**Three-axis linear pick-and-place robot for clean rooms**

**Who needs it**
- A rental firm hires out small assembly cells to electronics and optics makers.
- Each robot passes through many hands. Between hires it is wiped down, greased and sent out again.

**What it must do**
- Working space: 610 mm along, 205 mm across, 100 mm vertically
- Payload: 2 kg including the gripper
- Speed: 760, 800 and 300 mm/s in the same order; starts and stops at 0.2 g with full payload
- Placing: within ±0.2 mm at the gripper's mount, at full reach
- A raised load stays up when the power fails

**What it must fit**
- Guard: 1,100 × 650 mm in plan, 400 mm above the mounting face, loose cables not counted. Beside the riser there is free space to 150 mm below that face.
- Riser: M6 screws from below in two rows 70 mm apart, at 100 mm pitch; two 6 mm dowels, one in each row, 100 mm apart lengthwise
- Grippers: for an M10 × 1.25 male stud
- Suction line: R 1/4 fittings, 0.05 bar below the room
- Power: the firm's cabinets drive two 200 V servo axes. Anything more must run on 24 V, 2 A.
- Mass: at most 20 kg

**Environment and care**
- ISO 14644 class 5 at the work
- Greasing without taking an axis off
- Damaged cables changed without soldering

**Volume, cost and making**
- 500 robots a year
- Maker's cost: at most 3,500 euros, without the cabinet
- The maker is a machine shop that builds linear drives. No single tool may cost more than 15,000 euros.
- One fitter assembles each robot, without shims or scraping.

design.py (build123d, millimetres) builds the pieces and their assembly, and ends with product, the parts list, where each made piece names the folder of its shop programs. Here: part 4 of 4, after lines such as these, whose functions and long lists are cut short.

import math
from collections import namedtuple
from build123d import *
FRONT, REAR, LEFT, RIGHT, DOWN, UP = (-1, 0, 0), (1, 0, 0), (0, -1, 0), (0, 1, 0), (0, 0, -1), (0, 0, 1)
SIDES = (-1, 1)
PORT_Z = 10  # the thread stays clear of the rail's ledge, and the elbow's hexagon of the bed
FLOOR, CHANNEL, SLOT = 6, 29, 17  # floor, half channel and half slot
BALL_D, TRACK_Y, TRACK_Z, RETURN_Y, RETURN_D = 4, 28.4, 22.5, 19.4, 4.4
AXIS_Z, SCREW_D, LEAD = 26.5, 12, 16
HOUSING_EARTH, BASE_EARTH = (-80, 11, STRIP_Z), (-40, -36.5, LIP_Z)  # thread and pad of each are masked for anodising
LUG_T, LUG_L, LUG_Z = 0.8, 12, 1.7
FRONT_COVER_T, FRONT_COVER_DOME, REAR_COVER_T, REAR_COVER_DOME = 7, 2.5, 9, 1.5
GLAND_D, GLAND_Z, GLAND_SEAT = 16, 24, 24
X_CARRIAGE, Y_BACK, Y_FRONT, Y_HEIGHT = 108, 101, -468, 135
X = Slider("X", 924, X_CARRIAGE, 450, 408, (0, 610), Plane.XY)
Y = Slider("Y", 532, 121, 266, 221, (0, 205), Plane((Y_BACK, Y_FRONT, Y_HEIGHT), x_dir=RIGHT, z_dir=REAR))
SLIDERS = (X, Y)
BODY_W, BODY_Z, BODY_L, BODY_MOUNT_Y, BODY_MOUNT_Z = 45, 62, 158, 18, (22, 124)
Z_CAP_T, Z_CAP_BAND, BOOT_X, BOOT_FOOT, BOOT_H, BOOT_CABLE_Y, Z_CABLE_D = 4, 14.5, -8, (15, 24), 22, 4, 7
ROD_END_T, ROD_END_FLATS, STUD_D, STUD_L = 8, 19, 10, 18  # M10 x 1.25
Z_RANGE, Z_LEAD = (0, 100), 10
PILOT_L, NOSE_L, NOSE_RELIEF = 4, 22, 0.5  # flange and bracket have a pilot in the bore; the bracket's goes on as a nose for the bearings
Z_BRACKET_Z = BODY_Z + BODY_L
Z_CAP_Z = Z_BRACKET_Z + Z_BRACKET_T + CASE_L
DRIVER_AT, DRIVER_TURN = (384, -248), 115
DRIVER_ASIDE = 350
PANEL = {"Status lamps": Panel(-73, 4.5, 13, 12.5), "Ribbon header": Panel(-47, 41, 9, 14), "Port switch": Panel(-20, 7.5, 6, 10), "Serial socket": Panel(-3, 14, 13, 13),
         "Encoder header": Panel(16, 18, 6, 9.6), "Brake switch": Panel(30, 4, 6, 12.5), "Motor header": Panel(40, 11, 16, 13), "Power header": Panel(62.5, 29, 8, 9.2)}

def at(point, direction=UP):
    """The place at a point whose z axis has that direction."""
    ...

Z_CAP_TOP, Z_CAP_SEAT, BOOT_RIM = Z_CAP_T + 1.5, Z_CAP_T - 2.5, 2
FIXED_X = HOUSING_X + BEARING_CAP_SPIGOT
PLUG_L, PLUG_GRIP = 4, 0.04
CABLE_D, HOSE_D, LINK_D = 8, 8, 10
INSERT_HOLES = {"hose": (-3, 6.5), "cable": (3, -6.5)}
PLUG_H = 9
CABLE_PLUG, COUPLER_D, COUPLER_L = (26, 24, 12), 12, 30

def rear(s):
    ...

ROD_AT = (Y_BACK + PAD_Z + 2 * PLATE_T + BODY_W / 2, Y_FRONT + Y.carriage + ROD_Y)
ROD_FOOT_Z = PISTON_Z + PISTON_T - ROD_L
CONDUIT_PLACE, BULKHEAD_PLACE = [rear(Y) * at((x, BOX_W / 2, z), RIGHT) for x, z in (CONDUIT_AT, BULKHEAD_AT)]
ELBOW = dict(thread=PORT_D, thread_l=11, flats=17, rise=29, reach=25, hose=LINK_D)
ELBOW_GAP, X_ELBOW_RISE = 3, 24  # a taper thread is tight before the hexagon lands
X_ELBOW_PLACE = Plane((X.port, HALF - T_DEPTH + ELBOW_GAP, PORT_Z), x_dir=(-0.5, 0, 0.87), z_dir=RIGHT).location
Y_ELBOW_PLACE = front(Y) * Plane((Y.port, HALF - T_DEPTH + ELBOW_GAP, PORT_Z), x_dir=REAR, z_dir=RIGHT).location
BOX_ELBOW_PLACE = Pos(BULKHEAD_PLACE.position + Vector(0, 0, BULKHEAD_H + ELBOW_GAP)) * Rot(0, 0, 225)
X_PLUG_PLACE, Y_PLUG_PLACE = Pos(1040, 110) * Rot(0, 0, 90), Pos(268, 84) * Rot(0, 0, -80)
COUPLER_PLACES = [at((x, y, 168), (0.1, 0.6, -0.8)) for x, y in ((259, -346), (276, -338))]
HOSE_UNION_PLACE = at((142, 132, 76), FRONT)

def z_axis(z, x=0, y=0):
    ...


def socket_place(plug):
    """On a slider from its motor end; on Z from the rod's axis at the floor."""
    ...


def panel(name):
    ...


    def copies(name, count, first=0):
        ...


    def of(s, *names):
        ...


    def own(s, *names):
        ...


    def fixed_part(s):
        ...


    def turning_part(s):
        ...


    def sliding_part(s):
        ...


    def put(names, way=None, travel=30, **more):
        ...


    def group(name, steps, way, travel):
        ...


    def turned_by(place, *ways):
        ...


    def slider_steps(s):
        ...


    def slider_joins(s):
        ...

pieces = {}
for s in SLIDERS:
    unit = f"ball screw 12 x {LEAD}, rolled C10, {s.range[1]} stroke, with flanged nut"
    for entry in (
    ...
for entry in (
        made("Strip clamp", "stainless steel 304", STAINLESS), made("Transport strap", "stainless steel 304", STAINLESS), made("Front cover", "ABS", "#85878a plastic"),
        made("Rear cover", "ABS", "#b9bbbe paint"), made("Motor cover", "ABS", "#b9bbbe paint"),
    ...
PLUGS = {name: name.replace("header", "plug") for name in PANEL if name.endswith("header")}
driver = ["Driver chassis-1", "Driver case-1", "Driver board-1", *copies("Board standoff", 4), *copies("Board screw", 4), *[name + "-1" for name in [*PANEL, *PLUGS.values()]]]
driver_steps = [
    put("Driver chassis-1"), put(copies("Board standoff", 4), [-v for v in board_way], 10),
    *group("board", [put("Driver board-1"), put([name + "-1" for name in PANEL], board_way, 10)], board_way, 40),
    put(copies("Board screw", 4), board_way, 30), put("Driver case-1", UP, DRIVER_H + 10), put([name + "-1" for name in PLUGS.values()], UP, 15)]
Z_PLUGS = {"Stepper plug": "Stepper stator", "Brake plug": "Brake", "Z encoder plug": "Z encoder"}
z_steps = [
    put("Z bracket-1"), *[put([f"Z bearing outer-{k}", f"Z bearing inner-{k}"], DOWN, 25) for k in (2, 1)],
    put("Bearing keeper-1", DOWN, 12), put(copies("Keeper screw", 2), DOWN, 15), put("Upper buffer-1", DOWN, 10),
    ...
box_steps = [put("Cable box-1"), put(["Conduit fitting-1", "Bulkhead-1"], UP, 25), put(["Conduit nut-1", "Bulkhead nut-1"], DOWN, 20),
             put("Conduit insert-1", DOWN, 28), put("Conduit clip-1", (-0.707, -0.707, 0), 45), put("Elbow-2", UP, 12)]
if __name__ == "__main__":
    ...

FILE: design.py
    z_body = ["Z plate-1", *copies("Sunk plate bolt", 2), *copies("Plate washer", 2), *copies("Plate bolt", 2), "Mount plate-1", *copies("Mount plate screw", 5),
              *copies("Datum pin", 2), *copies("Z body screw", 4), "Z body-1", "Breather elbow-1", "Grease plug-1", "Vent screw-1", "Z flange-1", *copies("Flange screw", 4),
              "Rod bush-1", "Wiper-1", "Lower buffer-1", "Z bracket-1", *copies("Z bracket screw", 4), *copies("Z bearing outer", 2), "Bearing keeper-1",
              *copies("Keeper screw", 2), "Upper buffer-1", "Stepper stator-1", *copies("Stepper screw", 4), "Brake-1", "Z encoder-1", *copies("Brake screw", 2),
              "Motor plate-1", *copies("Motor plate screw", 2), *[name + "-1" for name in Z_PLUGS], *copies("Mount plate pin", 2),
              "Motor case-1", "Z cap-1", *copies("Case screw", 4), "Boot-1", "Coupler-1", "Encoder coupler-1"]
    y_root = ["Bracket-1", *copies("Heel bolt", 2), *copies("Toe bolt", 2), *copies("Slider bolt", 6), *copies("Slider pin", 2), "Cable box-1", *copies("Box post", 2),
              *copies("Box screw", 2), "Conduit fitting-1", "Conduit clip-1", "Conduit nut-1", "Conduit insert-1", "Bulkhead-1", "Bulkhead nut-1", *copies("Elbow", 2), "Blanking plug-1"]

    def cable(d, finish, *stretches):
        """Each stretch is a body and its stations, (point, direction)."""
        return {"d": d, "finish": finish, "through": [[body, [round(v, 1) for v in point], [round(v, 3) for v in Vector(way).normalized()]]
                                                      for body, stations in stretches for point, way in stations]}

    def laid(corners, r, place=Location()):
        """Straight runs with bends of radius r."""
        points = [(place * Pos(c)).position for c in corners]
        ways = [(b - a).normalized() for a, b in zip(points, points[1:])]
        stations = [(points[0], ways[0])]
        for corner, into, out in zip(points[1:], ways, ways[1:]):
            leg = r * math.tan(math.radians(into.get_angle(out)) / 2)
            stations += [(corner - into * leg, into), (corner + out * leg, out)]
        stations.append((points[-1], ways[-1]))
        return [a for a, b in zip(stations, stations[1:]) if (a[0] - b[0]).length > 1] + stations[-1:]

    def hank(tie, spread, first, loops):
        """Loops (tip, half width as a vector) that lie by turns on each side of the tie."""
        stations, last = [], None
        for k, (tip, across) in enumerate(loops, first):
            knot = Vector(tie) + Vector(spread).rotate(Axis((0, 0, 0), Vector(loops[0][0]) - Vector(tie)), 137 * k) * math.sqrt((k + 1) / 16)
            out = (Vector(tip) - knot).normalized()
            side = Vector(across) - out * out.dot(Vector(across))
            centre = Vector(tip) - out * side.length
            stations += [(knot, centre + side - (last or knot)), (centre + side, out), (Vector(tip), -side), (centre - side, -out)]
            last = centre - side
        return stations

    def tie(body, centre, axis, r, tail):
        ring = [at(centre, axis) * Rot(0, 0, angle) * Pos(r, 0, angle / 150) for angle in range(0, 420, 60)]
        return cable(2, "#1f9a4a plastic", (body, [(p.position, turned_by(p, RIGHT)[0]) for p in ring] + [(ring[-1].position + Vector(tail), tail)]))

    def mouth(place, inward=1, rise=ELBOW["rise"]):
        return [((place * Pos(x, 0, rise)).position, Vector(turned_by(place, REAR)[0]) * inward) for x in (0.45 * ELBOW["reach"], ELBOW["reach"] + 2)]

    def plug_top(name, x=0):
        return (panel(name) * Pos(x, PLUG_H, PANEL[name].height / 2)).position

    def plug_entry(place):
        return ((place * Pos(1, 0, CABLE_PLUG[2] / 2)).position, turned_by(place, REAR)[0])

    def plug_end(name):
        return tuple((socket_place(name) * Pos(0, 0, PLUG_L)).position)

    def lug_end(place):
        return (place[0] + LUG_L, place[1], place[2] + LUG_Z)

    BLACK, CREAM, GREY, EARTH_WIRE = "black rubber", "#eee8d0 plastic", "#5b5c62 rubber", "#8fb52a plastic"
    GLAND_X, CONDUIT_XY = REAR_COVER_T - 8, tuple(CONDUIT_PLACE.position)[:2]
    SERVO_LEADS = [(2.4, -6.8, plug_end("Lead plug")), (2, -2.8, plug_end("Encoder lead plug"))]  # diameter, the x at which it rises, its end
    (HOSE_AT, Y_CABLE_AT), SPLIT_Z = [(CONDUIT_XY[0] + x, CONDUIT_XY[1] + y) for x, y in INSERT_HOLES.values()], 153
    EARTH_END, BASE_END, EARTH_X, EARTH_Z = lug_end(HOUSING_EARTH), lug_end(BASE_EARTH), -4.5, GLAND_Z - 2.4
    TO_BASE = [(EARTH_X, BASE_END[1], 40), (-16, BASE_END[1], 40), (-22, *BASE_END[1:]), BASE_END]
    Y_TIE, Z_TIE, BOOT_Z = (215, 148, 72), (270, -286, 120), Z_CAP_Z + Z_CAP_TOP - 2.5 - BOOT_RIM
    bulkhead = BULKHEAD_PLACE.position
    *y_split, y_earth, y_base_earth = [tuple((rear(Y).inverse() * Pos(Y_CABLE_AT[0] + x, Y_CABLE_AT[1] + y, SPLIT_Z)).position)
                                       for x, y in ((-1.5, 0), (1.5, 0), (0, -2.2), (0, 2.2))]
    Z_LEAD_Z = BOOT_Z - 5.5

    def z_pigtail(side, coupler_place):
        x, y = ROD_AT[0] + BOOT_X, ROD_AT[1] + side * BOOT_CABLE_Y
        top = Z_CAP_Z + Z_CAP_TOP + BOOT_H - 6
        return cable(Z_CABLE_D, BLACK, ("y carriage", [((x, y, BOOT_Z), UP), ((x, y, top), UP), ((x + 22, y + side, top + 22), REAR),
                                                       ((x + 47, y + 4 * side, top - 2), (0.3, 0, -1)), ((x + 58, y + 7 * side, 260), (0.03, 0, -1)),
                                                       (coupler_place.position, turned_by(coupler_place, UP)[0])]))

    def z_extension(coupler_place, d, finish, first, loops, name, lift):
        top = plug_top(name)
        return cable(d, finish, ("y carriage", [((coupler_place * Pos(0, 0, COUPLER_L)).position, turned_by(coupler_place, UP)[0])]), ("driver", [
            *hank(Z_TIE, (20, 0, 8), first, loops),
            (top + Vector(-62, -25, lift - 12), (0.6, 0.6, 0.5)), (top + Vector(-26, 0, lift), REAR), (top, DOWN)]))

    def ribbon_wire(k, colour):
        top, step = plug_top("Ribbon header", 2.6 * (k - 4.5)), Vector(0.9, -1.5, 0) * (4.5 - k)
        return cable(1.5, colour + " plastic", ("driver", [
            (top, UP), (Vector(374, -286, 122) + step, (-1, -0.1, 0.3)), (Vector(344, -312, 124) + step, (-0.3, -1, -0.2)),
            (Vector(346, -366, 88) + step, (0, -0.3, -1)), (Vector(346, -372, 26) + step, (0.1, 0.4, -1)), (Vector(356, -330, 1) + step, (0, 1, 0))]))

    # Supplies
    #   200 V, 3 x 0.7 A for each of the X and Y servos, and 5 V, 0.1 A for each encoder, from their two-axis cabinet controller, which has their
    #   fuses and whose stop contactor cuts the 200 V: X through the gland, Y through the conduit fitting, each cable ending in a keyed plug.
    #   Each cable's earth core branches to the earth pole of the motor's plug, and to toothed lugs on bare pads of the base and the bearing housing.
    #   24 V, 2 A on the driver's power plug (red and blue wire), through its 3.15 A fuse; 5 V, 0.4 A from the regulator on its board.
    # Z axis, all on the driver's board; it draws 1.6 A at most, at peak thrust and speed
    #   stepper: two chopping bridges, 1.64 A peak in each winding (2 W lost at rated thrust), and brake: 24 V 0.17 A, both by the motor plug and the black cable;
    #   encoder: 5 V and a line receiver, by the encoder plug and the grey cable; start, position and ready lines: optocouplers, by the ribbon;
    #   stop button: two poles of the power plug (bridged by the blue loop). A relay and a soft-start transistor in series each cut the bridges,
    #   another transistor drops the brake, and the processor compares button and relay. The brake switch frees the rod from the uncut 24 V.
    #   A suppressor on the motor rail takes what the stepper gives back when the rod drives it with the relay open.
    # The moving cables lie tied in hanks, as shipped. The fitter cuts the ties and hangs them in loops long enough for the full strokes
    cables = [
        cable(CABLE_D, BLACK, ("frame", [((X.length + GLAND_X, 0, GLAND_Z), REAR), ((X.length + 46, 0, GLAND_Z), REAR), ((1030, 32, 12), (0.5, 1, -0.15)),
                                         plug_entry(X_PLUG_PLACE)])),
        *[cable(d, BLACK, ("frame", laid([(rise + 3 * d + 0.1, y / 4, GLAND_Z), (rise, y / 4, GLAND_Z), (rise, y, z), (x, y, z)], 3 * d + 0.1, rear(X))))
          for d, rise, (x, y, z) in SERVO_LEADS],
        *[cable(d, BLACK, ("x carriage", laid([start, (start[0], y, start[2]), (0, y, start[2]), (0, y, z), (x, y, z)], 8, rear(Y))))
          for start, (d, _, (x, y, z)) in zip(y_split, SERVO_LEADS)],
        cable(1.6, EARTH_WIRE, ("frame", laid([(GLAND_X, 1, EARTH_Z), (EARTH_X, 1, EARTH_Z), (EARTH_X, 15, EARTH_Z), (EARTH_X, 15, EARTH_END[2]),
                                               (-54, 15, EARTH_END[2]), (-62, *EARTH_END[1:]), EARTH_END], 5, rear(X)))),
        cable(1.6, EARTH_WIRE, ("frame", laid([(GLAND_X, -1, EARTH_Z), (EARTH_X, -1, EARTH_Z), (EARTH_X, -24, EARTH_Z), (EARTH_X, -24, 40), *TO_BASE], 5, rear(X)))),
        cable(1.6, EARTH_WIRE, ("x carriage", laid([y_base_earth, (y_base_earth[0], -14.5, y_base_earth[2]), (EARTH_X, -14.5, y_base_earth[2]),
                                                    (EARTH_X, -14.5, 40), *TO_BASE], 5, rear(Y)))),
        cable(1.6, EARTH_WIRE, ("x carriage", laid([y_earth, (y_earth[0], EARTH_END[1], y_earth[2]), (y_earth[0], *EARTH_END[1:]), EARTH_END], 5, rear(Y)))),
        cable(CABLE_D, BLACK, ("x carriage", [((*Y_CABLE_AT, SPLIT_Z), UP), ((*Y_CABLE_AT, 225), UP), ((204, 36, 250), RIGHT), ((209, 82, 198), (0, 0.5, -1))]),
              ("frame", [*hank(Y_TIE, (0, 16, 0), 0, [
                  ((420, 150, 28), (0, 48, 10)), ((120, 140, 34), (0, 30, 0)), ((398, 112, 12), (0, 40, 4)), ((135, 185, 60), (0, 20, 24)),
                  ((392, 170, 50), (0, 34, 20)), ((118, 112, 20), (0, 30, 6)), ((365, 98, 30), (0, 30, 8)), ((140, 200, 20), (0, 30, 0))]),
                  ((222, 156, 58), (1, -0.2, -0.1)), ((260, 125, 22), (0.3, -1, -0.8)), plug_entry(Y_PLUG_PLACE)])),
        cable(LINK_D, CREAM, ("x carriage", [*mouth(Y_ELBOW_PLACE), ((121, -128, 208), (0.16, 1, 0.05)), *mouth(BOX_ELBOW_PLACE, -1)[::-1]])),
        cable(HOSE_D, CREAM, ("x carriage", [
            (bulkhead + Vector(0, 0, -6), DOWN), *laid([bulkhead + Vector(0, 0, -18), (bulkhead.X, bulkhead.Y, 128), (*HOSE_AT, 128), (*HOSE_AT, 232)], 26),
            ((196, 48, 258), RIGHT), ((202, 92, 205), (0, 0.5, -1))]),
            ("frame", [*hank(Y_TIE, (0, 16, 0), 8, [
                ((335, 62, 60), (20, 30, 8)), ((186, 122, 200), (-28, 18, 0)), ((388, 205, 10), (0, 42, 4)), ((125, 165, 45), (0, 28, 10)),
                ((368, 140, 66), (0, 36, 8))]), ((225, 142, 84), FRONT),
                *[((HOSE_UNION_PLACE * Pos(0, 0, z)).position, FRONT) for z in (-18, -6)]])),
        tie("frame", Y_TIE, REAR, 21, (-10, 20, 38)),
        *[cable(1.5, BLACK, ("y carriage", laid([(BOOT_X, y, BOOT_Z + 1), (BOOT_X, y, Z_LEAD_Z), *over, (x, y, over[-1][2] if over else Z_LEAD_Z), (x, y, z)], 4.5, z_axis(0))))
          for name, y, over in (("Stepper plug", BOOT_CABLE_Y - 1, []), ("Brake plug", BOOT_CABLE_Y + 1, []),
                                ("Z encoder plug", -BOOT_CABLE_Y, [(3, -BOOT_CABLE_Y, Z_LEAD_Z), (10, -BOOT_CABLE_Y, BOOT_Z + 1)]))
          for x, _, z in [plug_end(name)]],
        *[z_pigtail(side, place) for side, place in zip(SIDES, COUPLER_PLACES)],
        z_extension(COUPLER_PLACES[0], CABLE_D, GREY, 0, [
            ((212, -140, 30), (38, 10, 0)), ((298, -408, 190), (24, 0, 22)), ((236, -150, 48), (32, 0, 14)), ((316, -424, 104), (8, 0, 42)),
            ((196, -165, 22), (30, 10, 0)), ((304, -425, 150), (14, 0, 34)), ((250, -160, 18), (30, 0, 0)), ((332, -400, 70), (26, 0, 24))], "Encoder header", 30),
        z_extension(COUPLER_PLACES[1], Z_CABLE_D, "#2a2a2c rubber", 8, [
            ((224, -146, 16), (40, 12, 0)), ((290, -402, 165), (22, 0, 20)), ((216, -165, 58), (28, 0, 10)), ((305, -415, 120), (10, 0, 34)),
            ((205, -150, 44), (34, 6, 4)), ((284, -405, 92), (16, 0, 30)), ((244, -172, 66), (24, 0, 12)), ((318, -405, 134), (22, 0, 22))], "Motor header", 27),
        tie("driver", Z_TIE, (-0.3, 1, -0.45), 26, (22, -14, -20)),
        *[ribbon_wire(k, colour) for k, colour in enumerate(("#6b3f22", "#c8281e", "#e8781e", "#e8d22a", "#2f9a48", "#2a5ac8", "#7a3fa0", "#8c8c8c", "#f0f0f0", "#181818"))],
        cable(2, "#2f6fd0 plastic", ("driver", [(plug_top("Power header", -8.75), UP), ((360, -228, 122), (-0.1, -1, 0.7)), ((350, -300, 152), (-0.3, -1, -0.1)),
                                                ((330, -350, 90), (0, -0.3, -1)), ((325, -385, 1), (-0.3, -1, 0))])),
        cable(2, "#b8281e plastic", ("driver", [(plug_top("Power header", -12.25), UP), ((342, -212, 94), (-1, -0.6, 0)), ((318, -290, 30), (-0.1, -1, -0.6)),
                                                ((292, -400, 1), (-0.2, -1, 0)), ((282, -442, 8), (-1, -0.2, 0.3)), ((262, -424, 20), (0, 1, 0.3))])),
        cable(2, "#2f6fd0 plastic", ("driver", laid([plug_top("Power header", x) + Vector(0, 0, z) for x, z in ((-1.75, 0), (-1.75, 22), (12.25, 22), (12.25, 0))], 6.8)))]

    product = {
        "name": "Three-axis clean-room pick-and-place robot",
        "yearly": 500,
        "pieces": pieces,
        "bodies": {
            "frame": fixed_part(X) + ["Bulkhead-2", "Bulkhead nut-2"], "driver": driver, "x screw": turning_part(X), "x carriage": sliding_part(X) + fixed_part(Y) + y_root,
            "y screw": turning_part(Y), "y carriage": sliding_part(Y) + z_body,
            "z screw": ["Z ball screw-1", *copies("Z bearing inner", 2), "Z spacer ring-1", "Z lock nut-1", "Z coupling-1", *copies("Z coupling screw", 2),
                        "Stepper rotor-1", "Brake disc-1", "Z encoder disc-1"],
            "rod": ["Piston-1", "Guide tape-1", "Rod-1", "Rod end-1", "Tool washer-1", "Tool nut-1", "Z ball nut-1", *copies("Z nut screw", 2)]},
        # The lock nuts, the set screws and both threads of the rod are set with thread locker, which is not listed
        "joins": [
            *slider_joins(X), *slider_joins(Y), *[[copy, "Bracket-1", "press"] for copy in copies("Slider pin", 2)],
            *[[copy, "Mount plate-1", "press"] for copy in copies("Datum pin", 2)], ["Conduit clip-1", "Conduit fitting-1", "clamp"],
            ["Conduit insert-1", "Conduit fitting-1", "press"], *[[copy, "Z plate-1", "press"] for copy in copies("Mount plate pin", 2)],
            *[[name + "-1", unit + "-1", "press"] for name, unit in Z_PLUGS.items()],
            ["Rod bush-1", "Z flange-1", "press"], ["Lower buffer-1", "Z flange-1", "glue"], ["Upper buffer-1", "Bearing keeper-1", "glue"],
            ["Brake disc-1", "Stepper rotor-1", "glue"], ["Z encoder disc-1", "Stepper rotor-1", "glue"],  # by their hubs, each on a flat
            ["Driver case-1", "Driver chassis-1", "snap"], *[[copy, "Driver chassis-1", "press"] for copy in copies("Board standoff", 4)],
            *[[name + "-1", "Driver board-1", "solder"] for name in PANEL], *[[plug + "-1", header + "-1", "press"] for header, plug in PLUGS.items()]],
        "joints": [
            {"name": "x", "type": "slide", "on": "frame", "moves": "x carriage", "at": [X_CARRIAGE, 0, TRACK_Z], "axis": REAR, "range": X.range},
            {"name": "y", "type": "slide", "on": "x carriage", "moves": "y carriage", "at": [Y_BACK + TRACK_Z, Y_FRONT + Y.carriage, Y_HEIGHT], "axis": RIGHT, "range": Y.range},
            {"name": "z", "type": "slide", "on": "y carriage", "moves": "rod", "at": [*ROD_AT, BODY_Z], "axis": DOWN, "range": Z_RANGE},
            {"name": "x screw", "type": "hinge", "on": "frame", "moves": "x screw", "at": [X.length + FIXED_X, 0, AXIS_Z], "axis": REAR},
            {"name": "y screw", "type": "hinge", "on": "x carriage", "moves": "y screw", "at": [Y_BACK + AXIS_Z, Y_FRONT + Y.length + FIXED_X, Y_HEIGHT], "axis": RIGHT},
            {"name": "z screw", "type": "hinge", "on": "y carriage", "moves": "z screw", "at": [*ROD_AT, Z_BRACKET_Z - NOSE_L], "axis": DOWN},
            {"name": "driver aside", "type": "slide", "on": "frame", "moves": "driver", "at": [*DRIVER_AT, 0], "axis": LEFT, "range": [0, DRIVER_ASIDE], "loose": True}],
        "couples": [{"follows": f"{axis} screw", "drive": axis, "ratio": -360 / lead, "between": [f"{axis.upper()} ball screw-1", f"{axis.upper()} ball nut-1"], "unit": True}
                    for axis, lead in (("x", LEAD), ("y", LEAD), ("z", Z_LEAD))],
        "drives": [  # each axis homes against a buffer just past its range; the long X screw is kept under its whirling speed
            *[{"joint": s.name.lower(), "by": of(s, "Servo stator", "Servo rotor"), "rated": 64, "peak": 190, "speed": speed} for s, speed in ((X, 760), (Y, 800))],
            # The stepper gives 97 N at 1.13 A and 140 N at 1.64 A. At full speed, 1800 rpm, it has 64 N left, and lifts the payload at 0.2 g with 44 N
            {"joint": "z", "by": ["Stepper stator-1", "Stepper rotor-1"], "rated": 97, "peak": 140, "speed": 300, "brake": True}],
        "tools": [{"on": "Rod end-1", "at": [*ROD_AT, ROD_FOOT_Z - ROD_END_T - STUD_L], "payload_kg": 2}],
        "bends": [*[[*own(s, "strip"), copy] for s in SLIDERS for copy in of(s, "Roller", "Roller axle", "Carriage", "Carriage cover")],
                  *[[seal, *own(s, "base")] for s in SLIDERS for seal in of(s, "Lip seal")]],
        "cables": cables,
        "order": [
            *slider_steps(X), put("Motor cover-1", UP, 15), put(copies("Motor cover screw", 2), UP, 30),
            *group("bracket", [put("Bracket-1"), put(copies("Slider pin", 2), REAR, 15)], UP, 10), put(copies("Heel bolt", 2) + copies("Toe bolt", 2), UP, 30),
            *group("Y slider", slider_steps(Y), REAR, 70), put(copies("Slider bolt", 6), FRONT, 25),
            put(copies("Box post", 2), REAR, 15), *group("box", box_steps, REAR, 90), put(copies("Box screw", 2), REAR, 12),
            *group("Z plate", [put("Z plate-1"), put(copies("Mount plate pin", 2), REAR, 15)], REAR, 10),
            put(copies("Plate washer", 2), REAR, 5), put(copies("Sunk plate bolt", 2) + copies("Plate bolt", 2), REAR, 25),
            *group("Z actuator", z_steps, REAR, 15), put(copies("Mount plate screw", 5), REAR, 20), *group("driver", driver_steps, UP, 10),
            *group("hose union", [put("Bulkhead-2"), put("Bulkhead nut-2", REAR, 20)], UP, 20),
            put(copies("Cable plug", 2), UP, 20), put(["Coupler-1", "Encoder coupler-1"], UP, 40)],
        "show": [
            {"move": {"driver aside": DRIVER_ASIDE}, "seconds": 0.4}, {"move": {"x": 120, "y": Y.range[1]}, "seconds": 0.6},
            {"move": {"z": Z_RANGE[1]}, "seconds": 0.7}, {"move": {"z": 0}, "seconds": 0.7}, {"move": {"x": X.range[1], "y": 40}, "seconds": 1.1},
            {"move": {"z": 80}, "seconds": 0.6}, {"move": {"z": 0}, "seconds": 0.6}, {"move": {"x": 0, "y": 0}, "seconds": 1.3},
            {"move": {"driver aside": 0}, "seconds": 0.4}],
        "stands": False,
        "mounted": ["X base-1"],
        "beside": ["Driver chassis-1"],
        "spec": {"grams": 15500,
                 "volts": 24,  # the driver's supply; the two servos get 200 V from their cabinet
                 # The air is sucked out of the slider: its pressure lies so much under the room's
                 "flows": [{"of": "air", "bar": 0.05, "in": [X.port, CHANNEL - 1, PORT_Z], "out": list(mouth(X_ELBOW_PLACE, rise=X_ELBOW_RISE)[0][0]), "bore": 5}]},
    }
